Casino operators want to deal card games by machine inside a glazed cabinet, in full view of the players. They need a robot arm with a card hand. It takes cards one at a time from a shoe, shows each to a reader, and lays it down at any place and heading. The hand must lift a card lying flat, and must also hold one upright by its short edge. Cards measure 63 × 88 × 0.3 mm.

The operator runs the tables day and night with its own technicians and pays for every repair. Wearing parts, any batteries and the hand must be changeable on site. The arm must hold its position when power fails. Players should see no wiring loom outside the arm, though tubes to the hand may show.

The cabinet is dry and indoors. It supplies compressed air at 5 bar and vacuum at −0.8 bar, and houses the controller. The arm stands on a pedestal in a notch at the table's edge. The pedestal has four M10 threads on a 160 mm square and two 6 mm pins 184 mm apart.

| Target | Value |
|---|---|
| Yearly volume | 400 |
| Reach, shoulder axis to wrist centre | 504 mm |
| Payload at tool flange, hand included | 3 kg |
| Waist turn from centre | at least 210° each way |
| Waist swing of 90°, fully loaded and stretched out | at most 0.8 s |
| Repeatability at tool flange | ±0.05 mm |
| Error in card stack height to absorb | 5 mm |
| Mass with hand | at most 22 kg |
| Width of table notch | 220 mm |
| Motors | 200 V, 410 W rated in total |
| Protection | IP30 |
| Tool interface | ISO 9409-1-31.5-4-M5 |
| Production cost | at most €9,000 |

**Design reasoning**

**What a 1.7 g card asks of a 3 kg arm**

The card weighs nothing that matters; the flange rating sizes the arm. The worst static case is the arm straight out. The flange then lies 504 + 70 = 574 mm from the shoulder axis, and 30 N there makes 17 N m. The links add about 24 N m by my mass estimates, so the shoulder must hold 41 N m.

A card must stand upright, lie flat and face any heading. A four-axis SCARA can't tilt it, and a five-axis arm can't give it every heading at every tilt. I choose six turning axes, the last three meeting in one point.

**Link lengths and the elbow offset**

The upper arm is 230 mm. The forearm runs 270 mm, on a line 50 mm off the elbow axis: 230 + √(270² + 50²) = 504.6 mm. Without the offset, the roll axis's 30 mm pulley would cut into the wall behind the elbow reducer.

**Motors beside the joints**

A motor in line with the shoulder reducer is simplest. But the 100 W motor is 107 mm long with brake and encoder, and would end 157 mm from the arm's centre plane. Laid across the upper arm and joined by a belt, it fits under covers that end at 76 mm. J1 to J5 therefore use toothed belts. J6 has no room beside it, so a frameless 30 W motor sits directly behind its reducer.

A planetary gearbox with 3 arcminutes of play would let the flange wander 0.5 mm at 574 mm. That rules it out against ±0.05 mm, so every joint gets a strain wave reducer with a crossed roller output bearing.

**Torque, axis by axis**

Three 100 W motors, two of 40 W and one of 30 W make 410 W. I count 70% efficiency on the large axes and 65% on the small ones.

- J2: 0.32 N m × 240 × 0.7 = 53.8 N m, rated at 53, against 41 needed. At 150°/s the motor turns at 6,000 rpm, under its 6,700 limit.
- J3: 0.32 N m × 125 × 0.7 = 28 N m, rated at 24. Payload and links ask about 17.
- J4 and J5: 6.8 and 5 N m. The payload at the flange makes 30 N × 70 mm = 2.1 N m, and the wrist a little more.
- J6: 0.1 × 51 × 0.65 = 3.3 N m. A load centred on the flange asks almost nothing.
- J1 carries no weight in its turning direction. Payload and links have an inertia of about 1.8 kg m². Reaching 300°/s in 0.25 s takes 38 N m of the 82 N m peak, plus the share of the spinning parts.

The shoulder reducer is held by twelve M3 screws on an 84 mm circle. At 2 N m each clamps with about 3.3 kN. With friction of 0.15 the joint holds 12 × 500 N × 42 mm = 250 N m, against a 107 N m peak.

**A forked arm that can still be assembled**

One 8 mm wall beside the joints would twist under an off-centre load. The upper arm therefore has a box round its motors and a 9 mm cheek on the other side, making a fork. The cheek's bearings slide on hollow steel journals, because the crossed rollers already fix each joint sideways. The cables pass through the journals, away from the belts.

**Castings for the cost aim**

Milled from solid, the upper arm needs a block of about 130 × 338 × 91 mm, or 11 kg of aluminium. The finished link with its drives weighs about 4.5 kg. At €9,000 and 400 a year I sand-cast the base, its top flange, shoulder, upper arm, elbow and forearm in A356-T6. Steel dies would have few parts to pay for them. The castings carry 1.1° of draft and 2 mm of stock on machined faces. Iron would be 2.7 times as heavy for the same walls.

Cheeks and side plates are cut from 6061 plate, and the wrist housing is milled. Journals, bearing carriers and tool flange are turned C45. Motor plates are laser-cut S235, bent where needed. Five ABS covers are moulded; four of them have bosses and sunk screw wells.

**More than a full turn, with a real stop**

A fixed pin and block stop the waist before 180° each way. Here the turning pin pushes a loose steel dog along an arc-shaped groove, and the dog stops at the groove's end. The hard stop falls at 241.6°, just past the controller's 240°. J2, J3 and J5 have hard stops too.

**The card hand**

A 14 mm suction cup lifts the flat card. At −0.8 bar its 12.4 mm mouth gives about 0.08 N/mm² × 121 mm² = 9.7 N in theory. Its sprung stem takes up 6 mm of stack height. A bought air gripper with two slim fingers pinches the short edge. Both sit on one plate, which comes off with four M5 screws.

**One harness through every joint**

The harness rises through the waist, crosses the shoulder and elbow journals, runs through the roll axis and enters the wrist through its bearing. Steel sleeves keep it off the two fast hollow shafts. It fills 28% of the 18 mm waist sleeve and 41% of the 12 mm roll sleeve. Ties hold it on both sides of each joint from base to wrist. The hand's two air tubes loop outside.

**Assembly and repair**

The waist drive is built into the top flange and lowered into the base. Shoulder, upper arm and elbow follow; then the cheek closes the fork, and the motors and belts go in. Forearm, bench-built wrist, covers and hand come last. A 4 mm pin or key sets each axis's origin.

The J2 and J3 belts lie under one cover with five screws. Their brakes sit on the motors, so a joint without its belt would drop. Two steel locking pins prevent that during a belt change. They are shoulder screws with a 4 mm shank, kept screwed into the arm's cheek under the cable cover. With the upper arm upright and the forearm level, they go into the 4 mm origin holes of J2 and J3 before either belt is touched, at the price of taking off the cable cover too. Their 16 mm shanks reach through the 9 mm cheek, the 1 mm gap and the 5 mm side plate. In that pose about 17 N m hangs on each joint. J3's pin sits closer to its axis and carries more: 17,000 N mm / 31 mm = 550 N, or 44 N/mm² across the shank. The cells that back up the encoders come out with the connector plate, behind six M4 screws, on slack left in the harness.

**Check against the brief**

- Volume: processes are chosen for 400 a year.
- Reach: met, 504 mm.
- Payload: met on static torque with its centre at the flange, 41 of 53 N m at J2. The moment ratings of the roller bearings must be confirmed with the supplier.
- Waist turn: met, 240° each way.
- 90° swing: about 0.55 s by calculation; to be tested with settling time.
- Repeatability: to be tested.
- Stack height: met, 6 mm.
- Mass: met by estimate, 19.4 kg with the hand.
- Notch: met, the base is 200 mm wide.
- Motors: met, 200 V and 410 W.
- IP30: not met yet. Open 4 mm origin holes, as in the waist cone, admit the 2.5 mm probe and need plugs; then the arm must be tested. Covers close on plain faces, so liquids stay a risk.
- Interfaces: bolts and flange met, pins open. The foot has four 12 mm holes on 160 mm and two 6 mm reamed holes 184 mm apart; the flange follows the standard. Two round holes allow no error in the pins' spacing, so one must become a slot; the buyer must also say where the pins stand beside the bolts.
- Card handling: cup and gripper cover both holds; to be tested with worn cards.
- Holding without power: all six axes have brakes. J2's must hold 41 / 240 = 0.17 N m; to be tested. If the J2 or J3 belt snaps, the arm drops; this stays open until those input shafts get brakes.
- Loom out of sight: met; only the hand's tubes show.
- Site repair: possible, but uneven. The J1 belt needs both sockets off their plate, and the J4 belt needs the forearm harness unplugged and drawn back. A new harness needs the arm's cheek and shoulder side plate off; we must ask the operator whether its technicians can do that.
- Day-and-night running: not shown. The life of reducers, belts and cables must be worked out from the dealing cycle.
- Cost: not costed. Castings, only two motor sizes for the five belt drives and stock belt lengths serve it. The arm must be priced before release.

Three more weaknesses remain. The slim wrist reducers are made to order, so ratings and spares must be agreed with their maker. J4 and J6 have no hard stop and need one, or an overrun could tear harness or tubes. The outside tubes limit J6 to half a turn each way with this hand, although the bare axis turns 360° each way.

design.py (build123d, millimetres) builds the pieces and their assembly, and ends with product, the parts list, where each made piece names the folder of its shop programs. Its other words: bodies: what moves as one, the first standing still; joins: how the copies of a body hold; joints: a tree, each at 0 in the pose drawn; stops: copies that meet at the end of a range; couples: gears, screws, belts and cables; followers: pushed along until they touch; springs: their two ends; cables: drawn only; order: each copy with the way it comes from, and how far; show: about six seconds of the product at work; stands: false if it is held, hung or bolted down; mounted: what a wall, door or bench holds; yearly: how many are made in a year; spec: the ratings, loads, sizes and flows of such a product; drives: what moves each axis; tools: tool points with their payload. Part 1 of 4:

FILE: design.py
"""Six-axis card-dealing arm, 504 mm reach, with a gripper and a suction stem."""

import math
from collections import namedtuple
from functools import cache

from build123d import *


# ---------------------------------------------------------------- axes and pose
SHOULDER_HEIGHT, UPPER_ARM, ELBOW_OFFSET, FOREARM, WRIST = 295, 230, 50, 270, 70
Q1, Q2, Q3, Q4, Q5, Q6 = 32, 45, 68, -48, 30, 60  # Q3 is 0 with the arm straight

X, Y, Z = Vector(1, 0, 0), Vector(0, 1, 0), Vector(0, 0, 1)
AT_BASE = Rot(0, 0, -Q1)
AT_SHOULDER = Pos(0, 0, 0)
AT_UPPER = Pos(0, 0, SHOULDER_HEIGHT) * Rot(0, Q2, 0)
AT_ELBOW = AT_UPPER * Pos(0, 0, UPPER_ARM) * Rot(0, Q3 - 90, 0)
AT_FORE = AT_ELBOW * Pos(0, 0, ELBOW_OFFSET) * Rot(Q4, 0, 0)
AT_WRIST = AT_FORE * Pos(FOREARM, 0, 0) * Rot(0, Q5, 0)
AT_HAND = AT_WRIST * Pos(WRIST, 0, 0) * Rot(Q6, 0, 0)

# ---------------------------------------------------------------- shop allowances
STOCK = 2  # on the machined faces of castings
DRAFT = math.tan(math.radians(1.1))
LEAD_IN = 0.5
SLIP = 0.04  # a pilot is this much under its bore
TIGHT = 0.04  # a pressed shank is this much over its bore
BEARING_FIT = 0.01  # one ring of a ball bearing sits this tight, and the other slides with this much play
SLOT_WIDTH, SLOT_PLAY = 4.02, 0.3  # for the second 4 mm dowel of a pair: close across the line between the two, free each way along it
PITCH = {2: 0.4, 2.5: 0.45, 3: 0.5, 4: 0.7, 5: 0.8, 6: 1, 8: 1.25}
CLEARANCE = {2: 2.2, 2.5: 2.9, 3: 3.4, 4: 4.5, 5: 5.5, 8: 8.4}
COUNTERBORE = {2.5: (5, 2.7), 3: (6, 3.2), 5: (10, 5.5)}
COUNTERSINK = {3: 6.72, 4: 8.96, 5: 11.2}
UP, DOWN = (Align.CENTER, Align.CENTER, Align.MIN), (Align.CENTER, Align.CENTER, Align.MAX)


# ---------------------------------------------------------------- outlines and holes
def ring(diameter, count, first=0, centre=(0, 0)):
    turns = [math.radians(first + k * 360 / count) for k in range(count)]
    return [(centre[0] + diameter / 2 * math.cos(t), centre[1] + diameter / 2 * math.sin(t)) for t in turns]


def on_x(x, spots):
    return [Vector(x, y, z) for y, z in spots]


def on_y(y, spots):
    return [Vector(x, y, z) for x, z in spots]


def on_z(z, spots):
    return [Vector(x, y, z) for x, y in spots]


def side(y):
    return Plane.XZ.offset(-y)


def corners(u0, u1, v0, v1, r):
    return [(u0 + r, v0 + r, r), (u1 - r, v0 + r, r), (u1 - r, v1 - r, r), (u0 + r, v1 - r, r)]


def wraps(circles, inset=0):
    """A string drawn anticlockwise round circles (u, v, r), r < 0 in a hollow: centre, radius, first and last angle of each arc."""
    circles = [(u, v, r - inset) for u, v, r in circles]
    ways = [math.atan2(b[1] - a[1], b[0] - a[0]) - math.acos((a[2] - b[2]) / math.dist(a[:2], b[:2]))
            for a, b in zip(circles, circles[1:] + circles[:1])]
    arcs = []
    for k, (u, v, r) in enumerate(circles):
        sweep = (ways[k] - ways[k - 1]) % math.tau if r > 0 else -((ways[k - 1] - ways[k]) % math.tau)
        arcs.append((u, v, r, ways[k - 1], ways[k - 1] + sweep))
    return arcs


def outline(circles, plane=Plane.XY, inset=0):
    arcs = [[(u + r * math.cos(t), v + r * math.sin(t)) for t in (a, (a + b) / 2, b)] for u, v, r, a, b in wraps(circles, inset)]
    with BuildSketch() as sketch:
        with BuildLine():
            add([ThreePointArc(*arc, mode=Mode.PRIVATE) for arc in arcs])
            add([Line(arc[2], following[0], mode=Mode.PRIVATE) for arc, following in zip(arcs, arcs[1:] + arcs[:1])])
        make_face()
    return plane * sketch.face()


def drafted(circles, wide, narrow, inset=0, plane=side):
    """The two ends of a drafted prism, for a ruled loft."""
    return [outline(circles, plane(wide), inset), outline(circles, plane(narrow), inset + abs(narrow - wide) * DRAFT)]


def pocket(circles, mouth, floor, inset=0, radius=3):
    """A drafted hollow along y, with a fillet round its floor."""
    with BuildPart(mode=Mode.PRIVATE) as part:
        loft(drafted(circles, mouth, floor, inset), ruled=True)
        fillet(part.edges().group_by(Axis.Y)[-1 if floor > mouth else 0], radius)
    return part.part


def posts(spots, r, root, tip, mode=Mode.ADD):
    """Drafted bosses along y, of radius r at the tip."""
    height = abs(tip - root)
    with Locations([Plane(p, z_dir=Y * (tip - root)).location for p in on_y(root, spots)]):
        Cone(r + height * DRAFT, r, height, align=UP, mode=mode)


def section(points):
    """Half of a round piece's section, as (radius, z) or (radius, z, fillet), to be revolved about Z."""
    with BuildSketch() as sketch:
        with BuildLine():
            Polyline(*(p[:2] for p in points), close=True)
        make_face()
        for r, z, size in (p for p in points if len(p) == 3):
            fillet(sketch.vertices().sort_by_distance((r, z))[0], size)
    return Plane.XZ * sketch.face()


def slice_off(x=(-300, 400), y=(-300, 300), z=(-300, 400)):
    with Locations((x[0], y[0], z[0])):
        Box(x[1] - x[0], y[1] - y[0], z[1] - z[0], align=Align.MIN, mode=Mode.SUBTRACT)


Holes = namedtuple("Holes", "kind at out d depth through head along", defaults=(False, None, None))


def tapped(at, out, size, depth, through=False):
    return Holes("tap", at, out, size, depth, through)


def reamed(at, out, d, depth, through=False):
    return Holes("ream", at, out, d, depth, through)


def dowelled(at, out, depth):
    """A reamed hole places the piece on its first dowel, and a slot clocks it on the second"""
    return [reamed(at[:1], out, 4, depth, True), Holes("slot", at[1:], out, SLOT_WIDTH, depth, True, along=(at[1] - at[0]).normalized() * SLOT_PLAY)]


def drilled(at, out, d, depth, head=None):
    return Holes("drill", at, out, d, depth, True, head)


def clear(at, out, size, depth):
    return drilled(at, out, CLEARANCE[size], depth)


def counterbored(at, out, size, depth):
    return drilled(at, out, CLEARANCE[size], depth, COUNTERBORE[size])


def countersunk(at, out, size, depth):
    return drilled(at, out, CLEARANCE[size], depth, (COUNTERSINK[size], 0))


def seat(at, out, d, depth, through=False):
    """A bored seat with a lead-in."""
    return Holes("seat", [Vector(at)], out, d, depth, through)


def recess(at, out, d, depth, through=False):
    return Holes("recess", [Vector(at)], out, d, depth, through)


def pilot_drill(h):
    """Diameter and depth of the drill before a tap or a reamer."""
    if h.kind == "tap":
        return round((h.d - PITCH[h.d]) * 20) / 20, h.depth + 3 * PITCH[h.d]
    return h.d - 0.2, h.depth + 1


def cut_holes(table):
    for h in table:
        if h.kind == "slot":
            cut_notches([Notch(p - h.along, p + h.along, h.out, h.d, h.depth) for p in h.at])
            continue
        with Locations([Plane(p, z_dir=h.out).location for p in h.at]):
            Cylinder(h.d / 2, h.depth, align=DOWN, mode=Mode.SUBTRACT)
            if h.kind in ("tap", "ream") and not h.through:
                Cylinder(pilot_drill(h)[0] / 2, pilot_drill(h)[1], align=DOWN, mode=Mode.SUBTRACT)
            if h.kind == "seat":
                Cone(h.d / 2, h.d / 2 + LEAD_IN, LEAD_IN, align=DOWN, mode=Mode.SUBTRACT)
            if h.head and h.head[1]:
                Cylinder(h.head[0] / 2, h.head[1], align=DOWN, mode=Mode.SUBTRACT)
            elif h.head:
                Cone(h.d / 2, h.head[0] / 2, (h.head[0] - h.d) / 2, align=DOWN, mode=Mode.SUBTRACT)


def threads(table):
    return [{"male": False, "d": h.d, "pitch": PITCH[h.d], "from": list(p), "to": list(p - h.out * h.depth)}
            for h in table if h.kind == "tap" for p in h.at]


Notch = namedtuple("Notch", "start end out width depth")  # runs from outside the piece to its round end
Groove = namedtuple("Groove", "centre out middle radius half width depth")  # an arc, half degrees to each side of its middle


def cut_notches(table):
    for n in table:
        with BuildSketch(Plane((n.start + n.end) / 2, x_dir=n.end - n.start, z_dir=n.out)) as slot:
            SlotCenterToCenter((n.end - n.start).length, n.width)
        extrude(slot.sketch, -n.depth, mode=Mode.SUBTRACT)


def cut_groove(g):
    with BuildSketch(Plane(g.centre, x_dir=g.middle, z_dir=g.out)) as track:
        with BuildLine(mode=Mode.PRIVATE):
            arc = CenterArc((0, 0), g.radius, -g.half, 2 * g.half)
        SlotArc(arc, g.width)
    extrude(track.sketch, -g.depth, dir=g.out, mode=Mode.SUBTRACT)


# ---------------------------------------------------------------- strain wave units
# z = 0 is the flexspline's mounting face; the circular spline's face is at z = length.
# Sizes 20, 17 and 14 have the flanges, pilots and bolt circles of the open hollow-shaft SHG-2SH units. Their input shaft runs in
# two sealed ball bearings, one in each link, which take the belt's pull and shut the grease in; both faces get liquid gasket.
# Size 11 is a slim closed unit, made to order for the wrist, with both input bearings inside. Teeth, rollers and balls are left out
Bearing = namedtuple("Bearing", "number bore inner outer width")  # thin ball bearings of ISO 15, sealed on both sides
B6806, B6805, B6804 = Bearing(6806, 30, 33.8, 42, 7), Bearing(6805, 25, 28.8, 37, 7), Bearing(6804, 20, 23.8, 32, 7)
B6802, B6701 = Bearing(6802, 15, 17.9, 24, 5), Bearing(6701, 12, 14, 18, 4)
Unit = namedtuple("Unit", "flange rim bolts face length ring spline bearing bore count screw ring_count closed", defaults=(False,))
SIZE_20 = Unit(90, 20, 84, 70, 29, 62, 50, B6806, 21, 12, 3, 16)
SIZE_17 = Unit(80, 19, 74, 60, 27, 54, 43, B6805, 19, 12, 3, 16)
SIZE_14 = Unit(70, 15, 64, 50, 24, 44, 35, B6804, 14, 8, 3, 8)
SIZE_11 = Unit(50, 11, 44, 38, 17, 31.5, 26, B6701, 6, 6, 2.5, 8, True)
DIAPHRAGM, SEAL_WIDTH, RUNNING = 3, 3, 0.04
BEARING_LIP, WAVE_WASHER = 1.5, 1  # the shoulder behind an outer ring, and the room for the washer that preloads a pair
MOTOR_GROOVE = (34, 38, 1.2)  # in the back of a closed unit, for a motor's spigot: inside, outside, depth
ROTOR_SEAT, ROTOR_SHOULDER = 11, -2  # on the input shaft of J6
RELIEF = 0.5  # a closed unit's bearings end flush with its faces, so a face that covers one stands off its inner ring


def rim_spots(u, centre=(0, 0)):
    return ring(u.bolts, u.count, 180 / u.count, centre)


def ring_spots(u, centre=(0, 0)):
    return ring(u.ring, u.ring_count, 180 / u.ring_count * u.closed, centre)


def ring_threads(u):
    return [tapped(on_z(u.length, ring_spots(u)), Z, u.screw, 7.5, True)]


def collar(u):
    """Where the input shaft's collar begins and ends, between its two bearings."""
    inset = u.bearing.width * u.closed
    return inset, u.length - inset


def input_seat(b, at, out, wall, lip=BEARING_LIP):
    """An H7 seat in which the outer ring slides up to its shoulder."""
    return [seat(at, out, b.outer + BEARING_FIT, b.width), recess(at - out * b.width, out, b.outer - 2 * lip, wall - b.width, True)]


def race(u, gap):
    """The V of the crossed rollers, upward."""
    r, middle, depth = (u.face - SLIP) / 2 + gap, (u.rim + 0.5) / 2, u.rim / 8
    return [(r, middle - depth), (r - depth, middle), (r, middle + depth)]


def seal_radius(u):
    return u.face / 2 + (u.bolts - u.face) / 4 - 0.5


@cache
def make_flexspline(u):
    cup, edge, (inside, outside, depth) = u.spline / 2, (u.flange - SLIP) / 2, MOTOR_GROOVE
    hub = u.bearing.outer / 2
    back = [(cup - 0.6, DIAPHRAGM), (hub, DIAPHRAGM), (hub, 0), (inside / 2, 0), (inside / 2, depth), (outside / 2, depth), (outside / 2, 0)]
    with BuildPart() as part:
        revolve(section([(edge - 0.4, 0), (edge, 0.4), (edge, DIAPHRAGM), (cup, DIAPHRAGM), (cup, u.length - 4), (cup - 0.6, u.length - 4),
                         *(back if u.closed else [(cup - 0.6, 0)])]), Axis.Z)
        cut_holes([clear(on_z(DIAPHRAGM, rim_spots(u)), Z, u.screw, DIAPHRAGM)])
    return part.part


@cache
def make_output_bearing(u):
    vee, edge, lip = race(u, RUNNING), (u.flange - SLIP) / 2, seal_radius(u)
    with BuildPart() as part:
        revolve(section([(vee[0][0], DIAPHRAGM), *vee, (vee[0][0], u.rim - SEAL_WIDTH), (lip, u.rim - SEAL_WIDTH), (lip, u.rim),
                         (edge, u.rim), (edge, DIAPHRAGM)]), Axis.Z)
        cut_holes([clear(on_z(u.rim, rim_spots(u)), Z, u.screw, u.rim)])
    return part.part


@cache
def make_lip_seal(u):
    r, lip, foot = (u.face - SLIP) / 2, seal_radius(u), u.rim - SEAL_WIDTH
    with BuildPart() as part:
        revolve(section([(lip, foot), (lip, u.rim - 0.2), (r + 0.4, u.rim - 0.2), (r, foot + 1), (r + 0.4, foot)]), Axis.Z)
    return part.part


@cache
def make_circular_spline(u):
    vee, teeth, hub = race(u, 0), u.spline / 2 + RUNNING, u.bearing.outer / 2
    r, top = vee[0][0], u.length
    front = [(hub, top), (hub, top - 3), (teeth, top - 3)] if u.closed else [(teeth, top)]
    with BuildPart() as part:
        revolve(section([(teeth + 1, DIAPHRAGM + 0.5), (r, DIAPHRAGM + 0.5), *vee, (r, top - 0.4), (r - 0.4, top), *front,
                         (teeth, top - 11), (teeth + 1, top - 11)]), Axis.Z)
        cut_holes(ring_threads(u))
    return part.part


@cache
def make_wave_generator(u, start, end, flat=None):
    """Hollow input shaft from start to end, with cam, collar and bearing seats, and a flat for a pulley's set screw or else a seat for a rotor."""
    b, (first, last), cam = u.bearing, collar(u), u.spline / 2 - 0.6 - RUNNING
    tight, slip, step = (b.bore + BEARING_FIT) / 2, (b.bore - SLIP / 2) / 2, b.inner / 2 - 0.4
    if flat is None:
        tail = [(ROTOR_SEAT / 2 - 0.3, start), (ROTOR_SEAT / 2, start + 0.3), (ROTOR_SEAT / 2, ROTOR_SHOULDER), (tight, ROTOR_SHOULDER)]
    elif flat < 0:
        tail = [(slip - 0.3, start), (slip, start + 0.3), (slip, first - b.width), (tight, first - b.width)]
    else:
        tail = [(tight - 0.3, start), (tight, start + 0.3)]
    if end > last + b.width:
        nose = [(tight, last + b.width), (slip, last + b.width), (slip, end - 0.3), (slip - 0.3, end)]
    else:
        nose = [(tight, end - 0.3), (tight - 0.3, end)]
    with BuildPart() as part:
        revolve(section([(u.bore / 2, start), *tail, (tight, first), (step, first), (step, u.length - 11), (cam, u.length - 11), (cam, u.length - 4.5),
                         (step, u.length - 4.5), (step, last), (tight, last), *nose, (u.bore / 2, end)]), Axis.Z)
        if flat is not None:
            slice_off(x=(b.bore / 2 - FLAT, b.bore), z=(flat - 2, flat + 2))
    return part.part


# A carrier holds the input bearing on a unit's output side, and is the steel seat under the heads of the ring screws.
# z = 0 is the circular spline's face; wall is what the link has under the flange; sleeve is the tube that it holds.
Carrier = namedtuple("Carrier", "unit spigot wall sleeve", defaults=(None,))
Sleeve = namedtuple("Sleeve", "bore d length")  # keeps the harness off a fast hollow shaft
WAIST_SLEEVE, ROLL_SLEEVE, GLUE_GAP = Sleeve(18, 19, 74), Sleeve(12, 13, 67), 0.05
CARRIER_20, CARRIER_17, CARRIER_14 = Carrier(SIZE_20, 50, 6), Carrier(SIZE_17, 44, 6), Carrier(SIZE_14, 37, 7, ROLL_SLEEVE)
CARRIER_TOP, CARRIER_BOSS, GUARD_GRIP, GUARD_LIP = 10, 13, 3, 2


def carrier_profile(c):
    b, spigot, rim, foot = c.unit.bearing, (c.spigot - SLIP / 2) / 2, c.unit.ring / 2 + 3.5, 0.3
    bore, floor = (b.outer + BEARING_FIT) / 2, b.width + WAVE_WASHER
    way = (c.sleeve.d + GLUE_GAP) / 2 if c.sleeve else b.outer / 2 - BEARING_LIP
    top = [(way + 4, CARRIER_TOP), (way + 4, CARRIER_BOSS), (way, CARRIER_BOSS)] if c.sleeve else [(way, CARRIER_TOP)]
    return [(bore + LEAD_IN, foot), (spigot - LEAD_IN, foot), (spigot, foot + LEAD_IN), (spigot, c.wall), (rim, c.wall), (rim, CARRIER_TOP),
            *top, (way, floor), (bore, floor), (bore, foot + LEAD_IN)]


def carrier_holes(c):
    return [clear(on_z(CARRIER_TOP, ring_spots(c.unit)), Z, 3, CARRIER_TOP - c.wall)]


def make_carrier(c):
    with BuildPart() as part:
        revolve(section(carrier_profile(c)), Axis.Z)
        cut_holes(carrier_holes(c))
    return part.part


def ball_track(b, gap):
    r, middle, depth = b.inner / 2 + gap, b.width / 2, b.width / 10
    return [(r, 0), (r, middle - depth), (r - depth, middle), (r, middle + depth), (r, b.width)]


def make_inner_ring(b):
    with BuildPart() as part:
        revolve(section([(b.bore / 2, 0), *ball_track(b, 0), (b.bore / 2, b.width)]), Axis.Z)
    return part.part


def make_outer_ring(b):
    with BuildPart() as part:
        revolve(section([(b.outer / 2, 0), *ball_track(b, RUNNING), (b.outer / 2, b.width)]), Axis.Z)
    return part.part


def make_wave_washer(b):
    return make_ring(b.outer - 4.5, b.outer - 0.5, WAVE_WASHER)


def make_guard(s):
    """Bell mouth that is pushed on a sleeve; z = 0 is the sleeve's end."""
    way, grip, edge = s.bore / 2 - 0.05, s.d / 2 - 0.03, s.d / 2 + 1.8
    with BuildPart() as part:
        revolve(section([(way, 0), (grip, 0), (grip, -GUARD_GRIP), (edge, -GUARD_GRIP), (edge, GUARD_LIP), (way, GUARD_LIP, 1.9)]), Axis.Z)
    return part.part


# ---------------------------------------------------------------- servo motors and belts
# z = 0 is the motor's flange face, the shaft points to +z.
# 40 mm frame with a 30 pilot and a 46 bolt circle, ordered with a tapped flange and a short shaft with a flat.
Motor = namedtuple("Motor", "stator brake encoder")
MOTOR_100, MOTOR_40 = Motor(55, 32, 13), Motor(33, 17, 9)
MOTOR_SQUARE, MOTOR_PILOT, MOTOR_SHAFT, SHAFT_LENGTH, MOTOR_FLANGE = 40, 30, 8, 19, 7
ENCODER_D, SOCKET_HEIGHT, SOCKET_MOUTH, FLAT = 34, 7, 10, 0.5
MOTOR_SCREWS = ring(46, 2, 45)
Plug = namedtuple("Plug", "width height offset")  # power and signals have a plug each, and neither enters the other's socket
POWER_PLUG, SIGNAL_PLUG, PLUG_LENGTH, SOCKET_WIDTH = Plug(8, 4.6, -6.5), Plug(6, 5.2, 6.5), 12, 24
MOTOR_THREADS = [tapped(on_z(0, MOTOR_SCREWS), Z, 4, MOTOR_FLANGE, True)]
BELT_PLANE, BELT_WIDTH, BELT_BACK, BELT_PITCH = 15, 6, 1.3, 3  # 3GT belts of stock lengths, drawn without their teeth
GAP_DEPTH, GAP_RADIUS, TIP_ROUND, GAP_HALF = 1.14, 0.85, 0.25, 1.15  # the 3GT gap: a round bottom, short flanks and rounded tips
PULLEY_WIDTH, HUB_LENGTH = 7, 5.5
HUB_SCREW = -(PULLEY_WIDTH + HUB_LENGTH) / 2
Pulley = namedtuple("Pulley", "teeth bore hub screw", defaults=(6,))
PULLEY_20, PULLEY_17, PULLEY_14, PULLEY_11 = Pulley(40, 30, 42), Pulley(40, 25, 40), Pulley(32, 20, 28, 4), Pulley(24, 12, 24)
SHOULDER_PULLEY = Pulley(48, 30, 42)
PINION_HUB, PINION_SCREW = 16, 7.5
PLATE, PLATE_SPAN, TENSION = 3, 58, 1.5


def tip_radius(teeth):
    return teeth * BELT_PITCH / math.tau - 0.38


def toothed(teeth):
    """A pulley's rim as circles: a tip, a gap's bottom and a tip for each pitch."""
    tips, bottoms = tip_radius(teeth) - TIP_ROUND, tip_radius(teeth) - GAP_DEPTH + GAP_RADIUS
    half = math.degrees(math.asin(GAP_HALF / tips))
    pitches = zip(ring(2 * tips, teeth, -half), ring(2 * bottoms, teeth), ring(2 * tips, teeth, half))
    return [circle for before, bottom, after in pitches for circle in ((*before, TIP_ROUND), (*bottom, -GAP_RADIUS), (*after, TIP_ROUND))]


def motor_block(z, length, corner):
    with BuildSketch(Plane.XY.offset(z)) as square:
        Rectangle(MOTOR_SQUARE, MOTOR_SQUARE)
        chamfer(square.vertices(), corner)
    extrude(square.sketch, -length)


@cache
def make_stator(m):
    with BuildPart() as part:
        motor_block(0, MOTOR_FLANGE, 3)
        motor_block(-MOTOR_FLANGE, m.stator - MOTOR_FLANGE, 7)
        Cylinder((MOTOR_PILOT - SLIP) / 2, 2, align=UP)
        cut_holes([*MOTOR_THREADS, drilled([Z * 2], Z, MOTOR_SHAFT + RUNNING, m.stator + 2), recess(Z * -8, Z, 21, m.stator - 13)])
    return part.part


@cache
def make_rotor(m):
    r, tail = (MOTOR_SHAFT - SLIP / 2) / 2, -m.stator - m.brake - 3
    with BuildPart() as part:
        revolve(section([(0, SHAFT_LENGTH), (r - 0.4, SHAFT_LENGTH), (r, SHAFT_LENGTH - 0.4), (r, -8.1), (10, -8.1), (10, 5.1 - m.stator),
                         (r, 5.1 - m.stator), (r, -m.stator - 5), (14, -m.stator - 5), (14, -m.stator - 7), (r, -m.stator - 7),
                         (r, tail), (12, tail), (12, tail - 1), (0, tail - 1)]), Axis.Z)  # shaft, magnets, brake disc and code disc
        slice_off(x=(MOTOR_SHAFT / 2 - FLAT, MOTOR_SHAFT), z=(4, SHAFT_LENGTH))
    return part.part


@cache
def make_brake(m):
    with BuildPart() as part:
        motor_block(-m.stator, m.brake, 7)
        cut_holes([drilled([Z * -m.stator], Z, MOTOR_SHAFT + 1, m.brake), recess(Z * (-m.stator - 4.8), Z, 29, 2.4)])
    return part.part


@cache
def make_encoder(m):
    face = -m.stator - m.brake
    with BuildPart() as part:
        with Locations((0, 0, face)):
            Cylinder(ENCODER_D / 2, m.encoder, align=DOWN)
        with Locations((0, 0, face - m.encoder)):
            Box(2 * SOCKET_MOUTH, SOCKET_WIDTH, SOCKET_HEIGHT, align=DOWN)
        cut_holes([recess(Z * face, Z, 27, 6)])
        for p in (POWER_PLUG, SIGNAL_PLUG):
            cut_socket(p, motor_socket(m, p))
    return part.part


def cut_socket(p, place):
    with Locations(place):
        Box(PLUG_LENGTH, p.width, p.height, mode=Mode.SUBTRACT)
        with Locations((-4, 0, 0)):
            Box(2, 3.2, SOCKET_HEIGHT, align=DOWN, mode=Mode.SUBTRACT)  # window for the catch, which also keys the plug


def make_motor_plug(p):
    """Its middle lies in the socket's mouth."""
    low = 0.05 - p.height / 2
    with BuildPart() as part:
        Box(PLUG_LENGTH, p.width - 0.1, p.height - 0.1)
        with BuildSketch(Plane.XZ):
            Polygon((-4.9, low), (-3, low - 0.6), (-3, low), align=None)
        extrude(amount=1.5, both=True)
    return part.part


def motor_socket(m, p):
    return Pos(SOCKET_MOUTH, p.offset, -sum(m) - SOCKET_HEIGHT / 2)


PINION_THREAD = [tapped([Vector(PINION_HUB / 2, 0, PINION_SCREW)], X, 3, (PINION_HUB - MOTOR_SHAFT) / 2 + FLAT, True)]


@cache
def make_pinion(teeth):
    """Flanged stock pulley, drawn where it sits on the motor."""
    width = BELT_WIDTH + 0.4
    with BuildPart() as part:
        extrude(outline(toothed(teeth), Plane.XY.offset(BELT_PLANE)), width / 2, both=True)
        with Locations([(0, 0, BELT_PLANE + way * (width + 0.8) / 2) for way in (-1, 1)]):
            Cylinder(tip_radius(teeth) + 2, 0.8)
        with Locations((0, 0, 4)):
            Cylinder(PINION_HUB / 2, 7, align=UP)
        cut_holes([drilled([Z * SHAFT_LENGTH], Z, MOTOR_SHAFT, SHAFT_LENGTH), *PINION_THREAD])
    return part.part


def pulley_thread(p):
    return [tapped([Vector(p.hub / 2, 0, HUB_SCREW)], X, 3, (p.hub - p.bore) / 2 + FLAT, True)]


def pulley_profile(p):
    r, top, foot = round(tip_radius(p.teeth) + 0.02, 2), PULLEY_WIDTH / 2, -PULLEY_WIDTH / 2 - HUB_LENGTH
    return [(p.bore / 2, foot + 0.3), (p.bore / 2 + 0.3, foot), (p.hub / 2, foot), (p.hub / 2, -top), (r, -top), (r, top), (p.bore / 2, top)]


@cache
def make_pulley(p):
    with BuildPart() as part:
        revolve(section(pulley_profile(p)), Axis.Z)
        with BuildSketch():
            Circle(tip_radius(p.teeth) + 5)
            add(outline(toothed(p.teeth)), mode=Mode.SUBTRACT)
        extrude(amount=PULLEY_WIDTH / 2, both=True, mode=Mode.SUBTRACT)
        cut_holes(pulley_thread(p))
    return part.part


def belt_path(drive):
    return [(0, 0, tip_radius(drive.pulley.teeth)), (centre_distance(drive), 0, tip_radius(drive.pinion))]


def make_belt(drive):
    with BuildPart() as part:
        extrude(outline(belt_path(drive), inset=-BELT_BACK), BELT_WIDTH / 2, both=True)
        extrude(outline(belt_path(drive)), BELT_WIDTH / 2, both=True, mode=Mode.SUBTRACT)
    return part.part


PLATE_OUTLINE = [(-PLATE_SPAN / 2, 0, 8), (-16, -16, 5), (16, -16, 5), (PLATE_SPAN / 2, 0, 8), (16, 16, 5), (-16, 16, 5)]
PLATE_SLOTS = ring(PLATE_SPAN, 2)
PILOT_HOLE = MOTOR_PILOT + 0.3


def cut_motor_holes(slot_angle):
    with BuildSketch() as holes:
        Circle(PILOT_HOLE / 2)
        with Locations(MOTOR_SCREWS):
            Circle(CLEARANCE[4] / 2)
        with Locations(PLATE_SLOTS):
            SlotCenterToCenter(2 * TENSION, CLEARANCE[4], rotation=slot_angle)
    extrude(holes.sketch, PLATE, mode=Mode.SUBTRACT)


@cache
def make_motor_plate():
    with BuildPart() as part:
        extrude(outline(PLATE_OUTLINE), PLATE)
        cut_motor_holes(0)
    return part.part


# ---------------------------------------------------------------- cable ties
# A tie holds the harness on each side of every joint that it passes, so that no twist or pull reaches a plug.
Tie = namedtuple("Tie", "stand loop screw")  # the loop's height over the wall, its inside, and where the screw stands
TIE, FOREARM_TIE = Tie(15, (14.6, 10), (-14, 0)), Tie(28, (9.8, 9.6), (-14, 0))
FORK_TIE, WRIST_TIE = Tie(5.5, (6.2, 2.6), (0, 7)), Tie(16.5, (4.6, 2.6), (0, 7))
TIE_WIDTH, TIE_FOOT, TIE_STRAP = 4, 2, 0.9


@cache
def make_cable_tie(t):
    """z = 0 is the wall that it is screwed to; the harness runs along y."""
    with BuildPart() as part:
        extrude(outline([(0, 0, 3), (*t.screw, 3)]), TIE_FOOT)
        Box(4, TIE_WIDTH, t.stand - t.loop[1] / 2 - TIE_STRAP / 3, align=UP)
        with BuildSketch(Plane.XZ):
            with Locations((0, t.stand)):
                SlotOverall(t.loop[0] + 2 * TIE_STRAP, t.loop[1] + 2 * TIE_STRAP)
                SlotOverall(*t.loop, mode=Mode.SUBTRACT)
        extrude(amount=TIE_WIDTH / 2, both=True)
        cut_holes([clear(on_z(TIE_FOOT, [t.screw]), Z, 3, TIE_FOOT)])
    return part.part


def tie_screws(ties):
    """For a harness that runs along z."""
    return [(x + TIE.screw[0], z) for x, z in ties]


def cross_tie_screw(t, spot):
    """For a harness that runs along x."""
    return [(spot[0] - t.screw[1], spot[1] + t.screw[0])]


# ---------------------------------------------------------------- base
FOOT, FOOT_HEIGHT, FOOT_BOLTS, BASE_RADIUS, BASE_WALL, BASE_HEIGHT = 200, 12, 160, 97, 5, 143
BASE_MOUTH, BASE_RIM, BASE_BACK, BOX_WIDTH, BOX_HEIGHT = 78, 14, -125, 124, 122
FOOT_OUTLINE = corners(-FOOT / 2, FOOT / 2, -FOOT / 2, FOOT / 2, 20)
FOOT_SPOTS = [(x, y) for x in (-FOOT_BOLTS / 2, FOOT_BOLTS / 2) for y in (-FOOT_BOLTS / 2, FOOT_BOLTS / 2)]
BACK_OPENING, BACK_ROOM = corners(-48, 48, 18, 108, 6), corners(-57, 57, 7, 116, 6)
TOP_SCREWS, TOP_DOWELS = [ring(170, 1, angle)[0] for angle in range(-45, 181, 45)], ring(170, 2, -35)  # the last two screws
PANEL, PANEL_OUTLINE = 4, corners(-60, 60, 6, 119, 5)
PANEL_SCREWS = [(y, z) for y in (-54.5, 54.5) for z in (14, 63, 112)]
BOTTOM_D, BOTTOM, BOTTOM_RECESS, BOTTOM_SCREWS = 193, 2, 2.5, ring(185, 4, 45)
# Foot: four M10 bolts on a 160 square and two 6 H7 dowels, 184 apart
BASE_HOLES = [
    recess(Z * 0, -Z, BOTTOM_D + 1, BOTTOM_RECESS),
    tapped(on_z(BOTTOM_RECESS, BOTTOM_SCREWS), -Z, 3, 5),
    drilled(on_z(FOOT_HEIGHT, FOOT_SPOTS), Z, 12, FOOT_HEIGHT, (20, 1.5)),
    reamed(on_z(0, [(66, -92), (66, 92)]), -Z, 6, FOOT_HEIGHT, True),
    tapped(on_z(BASE_HEIGHT, TOP_SCREWS), Z, 5, BASE_RIM, True),
    reamed(on_z(BASE_HEIGHT, TOP_DOWELS), Z, 4, 6),
    tapped(on_x(BASE_BACK, PANEL_SCREWS), -X, 4, 8.5)]


def level(z):
    return Plane.XY.offset(z)


@cache
def base_outside():
    top = BASE_HEIGHT + STOCK
    with BuildPart() as part:
        loft(drafted(FOOT_OUTLINE, -STOCK, FOOT_HEIGHT, plane=level), ruled=True)
        with Locations((0, 0, top)):
            Cone(BASE_RADIUS + top * DRAFT, BASE_RADIUS, top, align=DOWN)
        box = corners(BASE_BACK - STOCK, -60, -BOX_WIDTH / 2, BOX_WIDTH / 2, 2)
        loft(drafted(box, -STOCK, BOX_HEIGHT, -BOX_HEIGHT * DRAFT, level), ruled=True)
    return part.part


@cache
def base_room():
    r, rim = BASE_RADIUS - BASE_WALL, BASE_HEIGHT - BASE_RIM
    low, high = -STOCK, BASE_HEIGHT + STOCK
    with BuildPart() as part:
        revolve(section([(0, low), (r - 4, low), (r - 4, 8), (r + rim * DRAFT, 15, 5), (r, rim, 3), (BASE_MOUTH, rim), (BASE_MOUTH, high), (0, high)]), Axis.Z)
        extrude(outline(BACK_OPENING, Plane.YZ.offset(-60)), BASE_BACK + 60 - 6, dir=X)
        extrude(outline(BACK_ROOM, Plane.YZ.offset(-60)), BASE_BACK + 60 + 12, dir=X)
    return part.part


def make_base():
    with BuildPart() as part:
        add(base_outside())
        add(base_room(), mode=Mode.SUBTRACT)
        slice_off(z=(-10, 0))
        slice_off(z=(BASE_HEIGHT, 200))
        slice_off(x=(-200, BASE_BACK))
        cut_holes(BASE_HOLES)
    return part.part


BOTTOM_HOLES = [countersunk(on_z(BOTTOM, BOTTOM_SCREWS), Z, 3, BOTTOM)]


def make_bottom_plate():
    with BuildPart() as part:
        Cylinder(BOTTOM_D / 2, BOTTOM, align=UP)
        cut_holes(BOTTOM_HOLES)
    return part.part


TOP_FLANGE, CONE_FOOT, CONE_TOP, CONE_HEIGHT, CONE_ROOM = 155, 74, 64, 174, 59.5
WAIST_SEAT, WAIST_FLOOR, WAIST_BOSS, WAIST_POSTS, POST_RADIUS = 141, 133, 131, 114, 6.5
WAIST_MOTOR = (-52.4, 0)  # behind the connector plate, where its belt can be tensioned
POST_SPOTS = ring(PLATE_SPAN, 2, 90, WAIST_MOTOR)
# J1 turns more than once round, so its stop pin pushes a dog along a groove; the groove's ends stop it at 241.6 each way
STOP_RADIUS, STOP_PIN, DOG_WIDTH, DOG_SPAN, DOG_HEIGHT = 51.5, 8, 7.5, 9, 15.5
DOG_GROOVE = Groove(Z * TOP_FLANGE, Z, -X, STOP_RADIUS, 80, 8, 6)
DOG_OUTLINE = [(way * DOG_SPAN / 2, 0, DOG_WIDTH / 2) for way in (-1, 1)]
RANGE_STOPS = [ring(170, 1, angle)[0] for angle in (112.5, 157.5)]  # for blocks that meet the shoulder's tab, where a site wants less range
# At each axis's origin a 4 mm pin or key goes into two holes or notches that line up across the joint.
ORIGIN_PIN, WAIST_ORIGIN_ANGLE, WAIST_ORIGIN_LEVEL = 4, -20, 170
WAIST_ORIGIN = Vector(*ring(2, 1, WAIST_ORIGIN_ANGLE)[0])
SPOT_FACE = recess(WAIST_ORIGIN * (CONE_TOP + 4) + Z * WAIST_ORIGIN_LEVEL, WAIST_ORIGIN, 6, 4)  # a square start for the drill on the cone
BASE_ORIGIN_HOLE = [reamed([WAIST_ORIGIN * CONE_TOP + Z * WAIST_ORIGIN_LEVEL], WAIST_ORIGIN, ORIGIN_PIN, 5, True)]
RANGE_STOP_HOLES = [tapped(on_z(TOP_FLANGE, RANGE_STOPS), Z, 6, TOP_FLANGE - BASE_HEIGHT, True)]
BASE_TOP_HOLES = [
    seat(Z * TOP_FLANGE, Z, SIZE_20.flange, TOP_FLANGE - WAIST_SEAT),
    *input_seat(B6806, Z * WAIST_SEAT, Z, WAIST_SEAT - WAIST_BOSS),
    tapped(on_z(WAIST_SEAT, rim_spots(SIZE_20)), Z, 3, WAIST_SEAT - WAIST_FLOOR, True),
    counterbored(on_z(TOP_FLANGE, TOP_SCREWS), Z, 5, TOP_FLANGE - BASE_HEIGHT),
    *dowelled(on_z(TOP_FLANGE, TOP_DOWELS), Z, TOP_FLANGE - BASE_HEIGHT),
    tapped(on_z(WAIST_POSTS, POST_SPOTS), -Z, 4, 8.5)]


@cache
def base_top_casting():
    low, bore = BASE_HEIGHT - STOCK, SIZE_20.flange / 2 - STOCK
    with BuildPart() as part:
        revolve(section([(17.5, WAIST_BOSS), (25, WAIST_BOSS, 2), (27, WAIST_FLOOR, 2), (50, WAIST_FLOOR, 3), (50.5, low, 3), (BASE_RADIUS, low), (BASE_RADIUS - 0.3, TOP_FLANGE, 2),
                         (CONE_FOOT, TOP_FLANGE, 5), (CONE_TOP + 1, CONE_HEIGHT - 4, 5), (CONE_TOP - 0.2, CONE_HEIGHT + STOCK),
                         (CONE_ROOM + 0.5, CONE_HEIGHT + STOCK), (CONE_ROOM, TOP_FLANGE, 3), (bore, TOP_FLANGE),
                         (bore - 0.5, WAIST_SEAT + STOCK, 3), (17.4, WAIST_SEAT + STOCK), (17.2, low)]), Axis.Z)
        with Locations(on_z(low, POST_SPOTS)):
            Cone(POST_RADIUS, POST_RADIUS + 1, low - WAIST_POSTS + STOCK, align=DOWN)
    return part.part


def make_base_top():
    with BuildPart() as part:
        add(base_top_casting())
        slice_off(z=(CONE_HEIGHT, 200))
        slice_off(z=(100, WAIST_POSTS))
        revolve(section([(BASE_MOUTH - 4, BASE_HEIGHT), (BASE_RADIUS + 5, BASE_HEIGHT), (BASE_RADIUS + 5, WAIST_FLOOR), (BASE_MOUTH - 4, WAIST_FLOOR)]), Axis.Z, mode=Mode.SUBTRACT)
        cut_groove(DOG_GROOVE)
        cut_holes([*BASE_TOP_HOLES, SPOT_FACE, *BASE_ORIGIN_HOLE, *RANGE_STOP_HOLES])
    return part.part


def make_stop_dog():
    with BuildPart() as part:
        extrude(outline(DOG_OUTLINE), DOG_HEIGHT)
    return part.part


# The J1 motor's plate has a leg, bent down beside the axis, for the harness's tie.
LEG_FACE, LEG_HALF, LEG_END, LEG_TIE = -WAIST_MOTOR[0] - TIE.stand, 21, -45, -38
LEG_BEND = LEG_FACE - 2 * PLATE
LEG_HOLE = [tapped([Vector(TIE.screw[0], LEG_FACE, LEG_TIE)], Y, 3, PLATE, True)]


def leg_outline(end):
    return [*PLATE_OUTLINE[:4], (LEG_HALF + 6, 22, -6), (LEG_HALF - 0.5, end - 0.5, 0.5), (0.5 - LEG_HALF, end - 0.5, 0.5), (-LEG_HALF - 6, 22, -6)]


def make_waist_motor_plate():
    with BuildPart() as part:
        extrude(outline(leg_outline(LEG_FACE)), PLATE)
        slice_off(y=(LEG_BEND, 100))
        with BuildSketch(Plane.YZ):
            with BuildLine():
                RadiusArc((LEG_BEND, PLATE), (LEG_FACE, -PLATE), 2 * PLATE)
                Polyline((LEG_FACE, -PLATE), (LEG_FACE, LEG_END), (LEG_FACE - PLATE, LEG_END), (LEG_FACE - PLATE, -PLATE))
                RadiusArc((LEG_FACE - PLATE, -PLATE), (LEG_BEND, 0), -PLATE)
                Line((LEG_BEND, 0), (LEG_BEND, PLATE))
            make_face()
        extrude(amount=LEG_HALF, both=True)
        cut_motor_holes(90)
        cut_holes(LEG_HOLE)
    return part.part


# Two shells of different size, so that the machine cables can't be crossed. Both are screwed on from inside and leave with the harness.
Socket = namedtuple("Socket", "spot shell flange screws pin pins")
POWER_SOCKET = Socket((-27, 38), 30, 38, 42, 1.5, ring(20, 12) + ring(10, 6) + [(0, 0)])
SIGNAL_SOCKET = Socket((27, 38), 25, 32, 34, 1, ring(15, 18) + ring(10, 12) + ring(5, 6) + [(0, 0)])
SOCKET_FLANGE, SOCKET_TAIL = 2.5, 14
AIR_SPOTS, BOARD_CENTRE, BOARD, STANDOFF = [(0, 28), (0, 45)], (0, 68), (72, 28, 1.6), 7
BOARD_SCREWS, BOARD_PLUGS = [(-32, 0), (32, 0)], {"J1": (14, 7), "J2": (-20, -7), "J3": (20, -7)}
PACK_CENTRE, PACK_SCREWS, EARTH_SPOT = (0, 95), [(-33, 0), (33, 0)], (-42, 68)
LOCK_WASHER, EARTH_TAG = (4.3, 8, 1.5), (4.3, 8, 0.8)  # the washer's teeth and the tag's crimp are left out
PANEL_FACE = BASE_BACK - PANEL


def shifted(spots, centre):
    return [(u + centre[0], v + centre[1]) for u, v in spots]


SOCKET_SCREW_SPOTS = [spot for s in (POWER_SOCKET, SIGNAL_SOCKET) for spot in ring(s.screws, 4, 45, s.spot)]
PANEL_CUTS = [*(([s.spot], s.shell + 0.4) for s in (POWER_SOCKET, SIGNAL_SOCKET)), (PANEL_SCREWS, CLEARANCE[4]), (AIR_SPOTS, 8.3)]
PANEL_HOLES = [
    tapped(on_z(PANEL, SOCKET_SCREW_SPOTS + shifted(PACK_SCREWS, PACK_CENTRE) + shifted(BOARD_SCREWS, BOARD_CENTRE)), Z, 3, PANEL, True),
    tapped(on_z(PANEL, [EARTH_SPOT]), Z, 4, PANEL, True)]


def make_connector_plate():
    with BuildPart() as part:
        extrude(outline(PANEL_OUTLINE), PANEL)
        cut_holes([*(drilled(on_z(PANEL, spots), Z, d, PANEL) for spots, d in PANEL_CUTS), *PANEL_HOLES])
    return part.part


def make_machine_socket(s):
    """z = 0 is the face that bears on the plate's inside."""
    r, half, floor, mouth = s.shell / 2, s.flange / 2, PANEL + 5, PANEL + 15
    with BuildPart() as part:
        extrude(outline(corners(-half, half, -half, half, 3)), -SOCKET_FLANGE)
        revolve(section([(0, -SOCKET_TAIL), (r - 1.5, -SOCKET_TAIL), (r - 1.5, -1), (r, -1), (r, mouth), (r - 2, mouth), (r - 2, floor), (0, floor)]), Axis.Z)
        with Locations((0, r - 2.2, floor)):
            Box(2.5, 2, mouth - floor, align=UP)  # key
        with Locations(on_z(floor, s.pins)):
            Cylinder(s.pin / 2, 7, align=UP)
        cut_holes([clear(on_z(0, ring(s.screws, 4, 45)), Z, 3, SOCKET_FLANGE)])
    return part.part


def make_air_union():
    """Push-in bulkhead union for 4 mm tube."""
    with BuildPart() as part:
        revolve(section([(2, -13), (3.2, -13), (3.2, -8), (4, -8), (4, 0), (5, 0), (5, 13), (3.2, 13), (3.2, 14.5), (4.5, 14.5), (4.5, 16), (2, 16)]), Axis.Z)
    return part.part


def make_battery_board():
    with BuildPart() as part:
        Box(*BOARD, align=UP)
        cut_holes([drilled(on_z(BOARD[2], BOARD_SCREWS), Z, 3.2, BOARD[2])])
    return part.part


def make_spacer():
    with BuildPart() as part:
        Cylinder(3, STANDOFF, align=UP)
        cut_holes([drilled([Z * STANDOFF], Z, 3.2, STANDOFF)])
    return part.part


CELL_D, CELL_BAY, CELL_LENGTH, CELL_LEVELS = 14.3, 14.6, 50.3, (10, 25.5, 41)  # size AA of IEC 60086: ER14505 lithium primary cells, 3.6 V


def make_cell_holder():
    with BuildPart() as part:
        Box(CELL_LENGTH + 4, 17, 50, align=UP)
        Box(74, 10, 2, align=UP)
        with Locations([(0, 0, z) for z in CELL_LEVELS]):
            Cylinder(CELL_BAY / 2, CELL_LENGTH, rotation=(0, 90, 0), mode=Mode.SUBTRACT)
            with Locations((0, 5, 0)):
                Box(CELL_LENGTH, 10, CELL_D - 0.8, mode=Mode.SUBTRACT)
        cut_holes([clear(on_z(2, PACK_SCREWS), Z, 3, 2)])
    return part.part


def make_cell():
    with BuildPart() as part:
        revolve(section([(0, 0), (6.75, 0), (CELL_D / 2, 0.5), (CELL_D / 2, 48.6), (6.75, 49.1), (2.55, 49.1), (2.55, CELL_LENGTH), (0, CELL_LENGTH)]), Axis.Z)
    return part.part


# ---------------------------------------------------------------- waist plate and shoulder
WAIST_FACE = WAIST_SEAT + SIZE_20.length
WAIST_PLATE_D, WAIST_PLATE_LOW, SHOULDER_FOOT, SPIGOT_D, SPIGOT_TOP = 116, 165, 175, 72, 178
LEDGE, FOOT_RADIUS, TAB_RADIUS, TAB_ANGLES = 186, 62, 69, (-58, -20)
FOOT_SCREWS = [s for first in (60, 90, 120) for s in ring(106, 2, first)]
WAIST_HUB_D, WAIST_HUB_TOP, STOP_PIN_FOOT = 48, 184, 156
PIN_HEAD, PIN_HEAD_ROOM, PIN_FIT = 10, 6, 0.03
WAIST_BORE, WAIST_ROOF, WAIST_WAY = (B6806.outer + BEARING_FIT) / 2, WAIST_FACE + B6806.width + WAVE_WASHER, (WAIST_SLEEVE.d + GLUE_GAP) / 2
WAIST_PLATE_PROFILE = [
    (WAIST_WAY, WAIST_ROOF), (WAIST_BORE, WAIST_ROOF), (WAIST_BORE, WAIST_FACE + LEAD_IN), (WAIST_BORE + LEAD_IN, WAIST_FACE),
    (SIZE_20.face / 2, WAIST_FACE), (SIZE_20.face / 2, WAIST_PLATE_LOW + LEAD_IN),
    (SIZE_20.face / 2 + LEAD_IN, WAIST_PLATE_LOW), (WAIST_PLATE_D / 2, WAIST_PLATE_LOW), (WAIST_PLATE_D / 2, SHOULDER_FOOT), ((SPIGOT_D - SLIP) / 2, SHOULDER_FOOT),
    ((SPIGOT_D - SLIP) / 2, SPIGOT_TOP - LEAD_IN), ((SPIGOT_D - SLIP) / 2 - LEAD_IN, SPIGOT_TOP),
    (WAIST_HUB_D / 2, SPIGOT_TOP), (WAIST_HUB_D / 2, WAIST_HUB_TOP - 1), (WAIST_HUB_D / 2 - 1, WAIST_HUB_TOP), (WAIST_WAY, WAIST_HUB_TOP)]
WAIST_PLATE_HOLES = [
    counterbored(on_z(SPIGOT_TOP, ring_spots(SIZE_20)), Z, 3, SPIGOT_TOP - WAIST_FACE),
    tapped(on_z(SHOULDER_FOOT, FOOT_SCREWS), Z, 5, SHOULDER_FOOT - WAIST_PLATE_LOW, True),
    reamed(on_z(SHOULDER_FOOT, [(STOP_RADIUS, 0)]), Z, STOP_PIN, SHOULDER_FOOT - WAIST_PLATE_LOW, True)]  # the stop pin also clocks the shoulder
WAIST_ORIGIN_HOLE = [reamed([WAIST_ORIGIN * WAIST_PLATE_D / 2 + Z * WAIST_ORIGIN_LEVEL], WAIST_ORIGIN, ORIGIN_PIN, 6)]


def make_waist_plate():
    with BuildPart() as part:
        revolve(section(WAIST_PLATE_PROFILE), Axis.Z)
        cut_holes(WAIST_PLATE_HOLES + WAIST_ORIGIN_HOLE)
    return part.part


# The stop pin, of bar that is sold quenched and tempered, hangs through the waist plate by its head, which the shoulder shuts in
PIN_SHANK_R, PIN_HEAD_R, PIN_TOP = (STOP_PIN + PIN_FIT) / 2, (PIN_HEAD - SLIP) / 2, SHOULDER_FOOT + PIN_HEAD_ROOM - 0.5
STOP_PIN_PROFILE = [(0, STOP_PIN_FOOT), (PIN_SHANK_R - LEAD_IN, STOP_PIN_FOOT), (PIN_SHANK_R, STOP_PIN_FOOT + LEAD_IN), (PIN_SHANK_R, SHOULDER_FOOT),
                    (PIN_HEAD_R, SHOULDER_FOOT), (PIN_HEAD_R, PIN_TOP - LEAD_IN), (PIN_HEAD_R - LEAD_IN, PIN_TOP), (0, PIN_TOP)]


def make_stop_pin():
    with BuildPart() as part:
        revolve(section(STOP_PIN_PROFILE), Axis.Z)
    return part.part


HALF_WIDTH, SIDE_PLATE = 40, 5  # of shoulder and elbow, between the upper arm's cheeks
OPEN_SIDE = SIDE_PLATE - HALF_WIDTH
UNIT_FACE = 44  # where the circular splines of J2 and J3 meet the upper arm
HEAD = (0, SHOULDER_HEIGHT)
COLUMN = [(-33, 190, 7), (33, 190, 7), (*HEAD, 51)]
COLUMN_POCKET = [(-27, 194, 6), (27, 194, 6), (33, 232, 6), (-33, 232, 6)]
HEAD_POCKET = [(-27, 194, 6.5), (27, 194, 6.5), (*HEAD, 45)]
SHOULDER_PLATE = [(-34, LEDGE + 6.5, 5.5), (34, LEDGE + 6.5, 5.5), (*HEAD, 50.3)]
SHOULDER_SCREWS = [(-33, 197), (33, 197), (-41, 280), (41, 280), (0, 339)]
SHOULDER_DOWELS = [(-31, 326), (31, 326)]
SHOULDER_SEAT = UNIT_FACE - SIZE_20.length
UNIT_WALL = 13  # behind the units of J2 and J3
SHOULDER_WALL, SHOULDER_TIES, SHOULDER_EARTH = SHOULDER_SEAT - UNIT_WALL, [(0, 244)], (19, 245)  # tie and earth screw
SHOULDER_RIM_HOLES = [tapped(on_y(SHOULDER_SEAT, rim_spots(SIZE_20, HEAD)), Y, 3, 9)]

SHOULDER_HOLES = [
    seat(on_y(HALF_WIDTH, [HEAD])[0], Y, SIZE_20.flange, HALF_WIDTH - SHOULDER_SEAT),
    *input_seat(B6806, on_y(SHOULDER_SEAT, [HEAD])[0], Y, UNIT_WALL),
    tapped(on_y(OPEN_SIDE, SHOULDER_SCREWS), -Y, 4, 8.5),
    reamed(on_y(OPEN_SIDE, SHOULDER_DOWELS), -Y, 4, 7),
    tapped(on_y(SHOULDER_WALL, tie_screws(SHOULDER_TIES)), -Y, 3, 7),
    tapped(on_y(SHOULDER_WALL, [SHOULDER_EARTH]), -Y, 4, 7.5),
    seat(Z * SHOULDER_FOOT, -Z, SPIGOT_D, SPIGOT_TOP - SHOULDER_FOOT + 0.5),
    recess(Z * (SPIGOT_TOP + 0.5), -Z, WAIST_HUB_D + 1, 11, True),
    reamed(on_z(SHOULDER_FOOT, [(STOP_RADIUS, 0)]), -Z, PIN_HEAD, PIN_HEAD_ROOM),
    clear(on_z(SHOULDER_FOOT, FOOT_SCREWS), -Z, 5, LEDGE - SHOULDER_FOOT)]


FOOT_STOCK = [(0, 0, FOOT_RADIUS + 2.5), (36, -36, 30), (47.5, 0, 20)]
JIG_HOLE = [tapped([Vector(42.2, 0, 205)], X, 4, 8.5, True)]  # service hole, shut by a set screw


def foot_outline():
    """The round foot with its origin tab, as circles; the tab's ends blend in with R5."""
    blend, corner = 5, 3
    first, last = TAB_ANGLES
    polar = lambda r, angle, size: (*ring(2 * r, 1, angle)[0], size)
    return [(0, 0, FOOT_RADIUS), polar(FOOT_RADIUS + blend + 0.02, first - 5, -blend), polar(TAB_RADIUS - corner, first + 2, corner),
            polar(TAB_RADIUS - corner, last - 2, corner), polar(FOOT_RADIUS + blend + 0.02, last + 5, -blend)]


@cache
def shoulder_outside():
    far, near, r = HALF_WIDTH + STOCK, OPEN_SIDE - STOCK, TAB_RADIUS + STOCK
    with BuildPart() as part:
        revolve(section([(0, SHOULDER_FOOT - 4), (r, SHOULDER_FOOT - 4), (r, LEDGE - 1), (FOOT_RADIUS - 3, LEDGE + 4), (42, LEDGE + 10), (0, LEDGE + 12)]), Axis.Z)
        extrude(outline(FOOT_STOCK, level(LEDGE)), 20, both=True, mode=Mode.INTERSECT)
        for way in (-1, 1):
            with Locations(Pos(0, 0, SHOULDER_FOOT - 3.8) * Rot(way * 1.2, 0, 0)):
                Box(200, 200, 10, align=DOWN, mode=Mode.SUBTRACT)
        with Locations(Pos(-FOOT_RADIUS, 0, SHOULDER_FOOT + 1.5) * Rot(0, -30, 0)):  # room for the upper arm, leaning right back
            for way in (-1, 1):
                with Locations(Rot(way * 1.5, 0, 0)):
                    Box(100, 200, 30, align=UP, mode=Mode.SUBTRACT)
        loft(drafted(COLUMN, 0, far), ruled=True)
        loft(drafted(COLUMN, 0, near), ruled=True)
        with Locations(Plane(on_y(far, [HEAD])[0], z_dir=Y)):
            Cone(SIZE_20.flange / 2 - STOCK - 0.8, SIZE_20.flange / 2 - STOCK, far - SHOULDER_SEAT - STOCK, align=DOWN, mode=Mode.SUBTRACT)
            Cone(17, 17.9, far - SHOULDER_WALL, align=DOWN, mode=Mode.SUBTRACT)
    return part.part


@cache
def shoulder_room():
    with BuildPart() as part:
        add(pocket(HEAD_POCKET, OPEN_SIDE - STOCK, SHOULDER_WALL))
        add(pocket(COLUMN_POCKET, SHOULDER_WALL - 4, HALF_WIDTH - 5, 0.5))
        posts(SHOULDER_SCREWS + SHOULDER_DOWELS, 5, HALF_WIDTH, OPEN_SIDE - STOCK, Mode.SUBTRACT)
    return part.part


def make_shoulder():
    with BuildPart() as part:
        add(shoulder_outside())
        add(shoulder_room(), mode=Mode.SUBTRACT)
        slice_off(z=(150, SHOULDER_FOOT))
        slice_off(y=(HALF_WIDTH, 100), z=(LEDGE, 400))
        slice_off(y=(-100, OPEN_SIDE), z=(LEDGE, 400))
        with BuildSketch(level(SHOULDER_FOOT)):
            Circle(TAB_RADIUS + 10)
            add(outline(foot_outline()), mode=Mode.SUBTRACT)
        extrude(amount=20, mode=Mode.SUBTRACT)
        cut_holes(SHOULDER_HOLES + SHOULDER_RIM_HOLES + JIG_HOLE)
    return part.part


JOURNAL_FIT, JOURNAL_BORE, JOURNAL_FLANGE = 28, 19, 32
J2_ORIGIN, J3_ORIGIN = (25, -25), (-13, -28)  # pin holes under the cable cover, in line with the upper arm upright and the forearm level


def side_plate_holes(centre, screws, dowels, origin):
    return [seat(on_y(OPEN_SIDE, [centre])[0], Y, JOURNAL_FIT, SIDE_PLATE, True),
            countersunk(on_y(-HALF_WIDTH, screws), -Y, 4, SIDE_PLATE),
            *dowelled(on_y(OPEN_SIDE, dowels), Y, SIDE_PLATE),
            reamed(on_y(OPEN_SIDE, shifted([origin], centre)), Y, ORIGIN_PIN, SIDE_PLATE, True)]


SHOULDER_PLATE_HOLES = side_plate_holes(HEAD, SHOULDER_SCREWS, SHOULDER_DOWELS, J2_ORIGIN)


def make_shoulder_plate():
    with BuildPart() as part:
        extrude(outline(SHOULDER_PLATE, side(OPEN_SIDE)), SIDE_PLATE, dir=-Y)
        cut_holes(SHOULDER_PLATE_HOLES)
    return part.part


# The crossed rollers fix each joint along its axis, so the bearing across the fork floats: its inner ring slides on the journal, 0.5 mm off a shoulder.
# If the bearing creeps out of its cheek, that shoulder stops the inner ring before the outer one can touch the side plate.
JOURNAL_SHOULDER = 0.5
JOURNAL_PROFILE = [
    (JOURNAL_BORE / 2, -SIDE_PLATE - 2), (JOURNAL_FLANGE / 2, -SIDE_PLATE - 2), (JOURNAL_FLANGE / 2, -SIDE_PLATE), ((JOURNAL_FIT + TIGHT) / 2, -SIDE_PLATE),
    ((JOURNAL_FIT + TIGHT) / 2, -LEAD_IN), (JOURNAL_FIT / 2 - 0.3, 0), (JOURNAL_FIT / 2 - 0.3, JOURNAL_SHOULDER),
    ((B6805.bore - BEARING_FIT) / 2, JOURNAL_SHOULDER), ((B6805.bore - BEARING_FIT) / 2, 8.5), (B6805.bore / 2 - 0.5, 9),
    (JOURNAL_BORE / 2 + 1, 9), (JOURNAL_BORE / 2, 8)]


@cache
def make_journal():
    with BuildPart() as part:
        revolve(section(JOURNAL_PROFILE), Axis.Z)
    return part.part


def make_bush(d, length):
    """Snap-in liner for a cable way; z = 0 is under its flange."""
    r, inside = (d - 0.1) / 2, d / 2 - 0.8
    with BuildPart() as part:
        revolve(section([(inside, 0.8), (r + 1.8, 0.8), (r + 1.8, 0), (r, 0), (r, -length), (r + 0.4, -length), (r - 0.3, -length - 1.5), (inside, -length - 1.5)]), Axis.Z)
    return part.part


@cache
def make_ring(inside, outside, width):
    with BuildPart() as part:
        Cylinder(outside / 2, width, align=UP)
        Cylinder(inside / 2, width, align=UP, mode=Mode.SUBTRACT)
    return part.part


# ---------------------------------------------------------------- upper arm
CHEEK_IN, CHEEK_OUT, ARM_HALF, FAR_WALL = 41, 50, 76, 42
J3 = (0, UPPER_ARM)
NEAR_OUTLINE = [(0, 0, 58), (121, 168, -100), (*J3, 22), (-44, 168, -22), (-56, 124, 14)]
FAR_OUTLINE = [(0, 0, 58), (52, 158, -29), (*J3, 50), (-12, 150, 60)]
MOTOR_BOX = [(6, 70, 7), (30, 80, 7), (6.5, 144, 7), (-24, 144, 7), (-56, 124, 14), (-59, 96, 10), (-6, 70, 7)]
BOX_WALL, J2_MOTOR, J3_MOTOR = 3.5, (0.5, 93.5), (-42, 111.3)
CHEEK_SCREWS = [(31.5, 79.5), (7.5, 145), (-24, 145.5), (-30, 79)]  # no dowels: the cheek finds its place on the two journals before these are drawn up
ARM_TIES, ARM_EARTH = [(0, 40), (2, 160)], (22, 54)
NEAR_COVER_SCREWS = [(-46, 79), (8, 125), (33, 67), (-12, 179)]
FAR_COVER_SCREWS = [(-46, 50), (32, 52), (-56, 168), (9, 162), (0, 268)]
MOTOR_WINDOWS = [corners(x - 20.5, x + 20.5, z - 22.5, z + 22.5, 3.5) for x, z in (J2_MOTOR, J3_MOTOR)]
WINDOW_DEPTH = 10
PLATE_SPOTS = ring(PLATE_SPAN, 2, 90, J2_MOTOR) + ring(PLATE_SPAN, 2, 90, J3_MOTOR)
UPPER_ARM_HOLES = [
    *(h for c, centre in ((CARRIER_20, (0, 0)), (CARRIER_17, J3)) for h in (
        seat(on_y(FAR_WALL, [centre])[0], -Y, c.unit.face, UNIT_FACE - FAR_WALL),
        seat(on_y(UNIT_FACE, [centre])[0], -Y, c.spigot, c.wall, True),
        clear(on_y(CHEEK_OUT, ring_spots(c.unit, centre)), Y, 3, CHEEK_OUT - FAR_WALL))),
    tapped(on_y(CHEEK_OUT, PLATE_SPOTS), Y, 4, 9.5),
    tapped(on_y(CHEEK_OUT, FAR_COVER_SCREWS), Y, 3, CHEEK_OUT - FAR_WALL, True),
    tapped(on_y(-CHEEK_IN, CHEEK_SCREWS), -Y, 4, 9)]


EYE_HOLE = [tapped([Vector(-48, -10, 143.6)], Vector(-0.37, 0, 0.93).normalized(), 5, 7.5, True)]  # service hole, shut by a set screw


@cache
def upper_arm_casting():
    back, tip = CHEEK_OUT + STOCK, -CHEEK_IN - STOCK
    with BuildPart() as part:
        loft(drafted(FAR_OUTLINE, back, FAR_WALL), ruled=True)
        loft(drafted(MOTOR_BOX, back, tip, (tip - back) * DRAFT), ruled=True)
        add(pocket(MOTOR_BOX, tip, FAR_WALL, BOX_WALL, 1.2), mode=Mode.SUBTRACT)
        posts(CHEEK_SCREWS, 4.5, FAR_WALL, tip)
    return part.part


def make_upper_arm():
    with BuildPart() as part:
        add(upper_arm_casting())
        slice_off(y=(CHEEK_OUT, 100))
        slice_off(y=(-100, -CHEEK_IN))
        for window in MOTOR_WINDOWS:
            extrude(outline(window, side(CHEEK_OUT)), WINDOW_DEPTH, dir=-Y, mode=Mode.SUBTRACT)
        cut_holes(UPPER_ARM_HOLES + EYE_HOLE)
    return part.part


def bearing_seat(b, centre, y, thickness):
    return [seat(on_y(y, [centre])[0], Y, b.outer - BEARING_FIT, b.width), recess(on_y(y - b.width, [centre])[0], Y, b.outer - 2 * BEARING_LIP, thickness - b.width, True)]


CHEEK = CHEEK_OUT - CHEEK_IN
# Two locking pins are kept on the cheek; in the origin holes of J2 and J3 they hold the arm while a belt is off
LOCK_PIN_SPOTS, LOCK_PIN_SHANK, LOCK_PIN_THREAD, LOCK_PIN_HEAD = [(-32, -18), (-18, -32)], 16, 6, (7, 3)
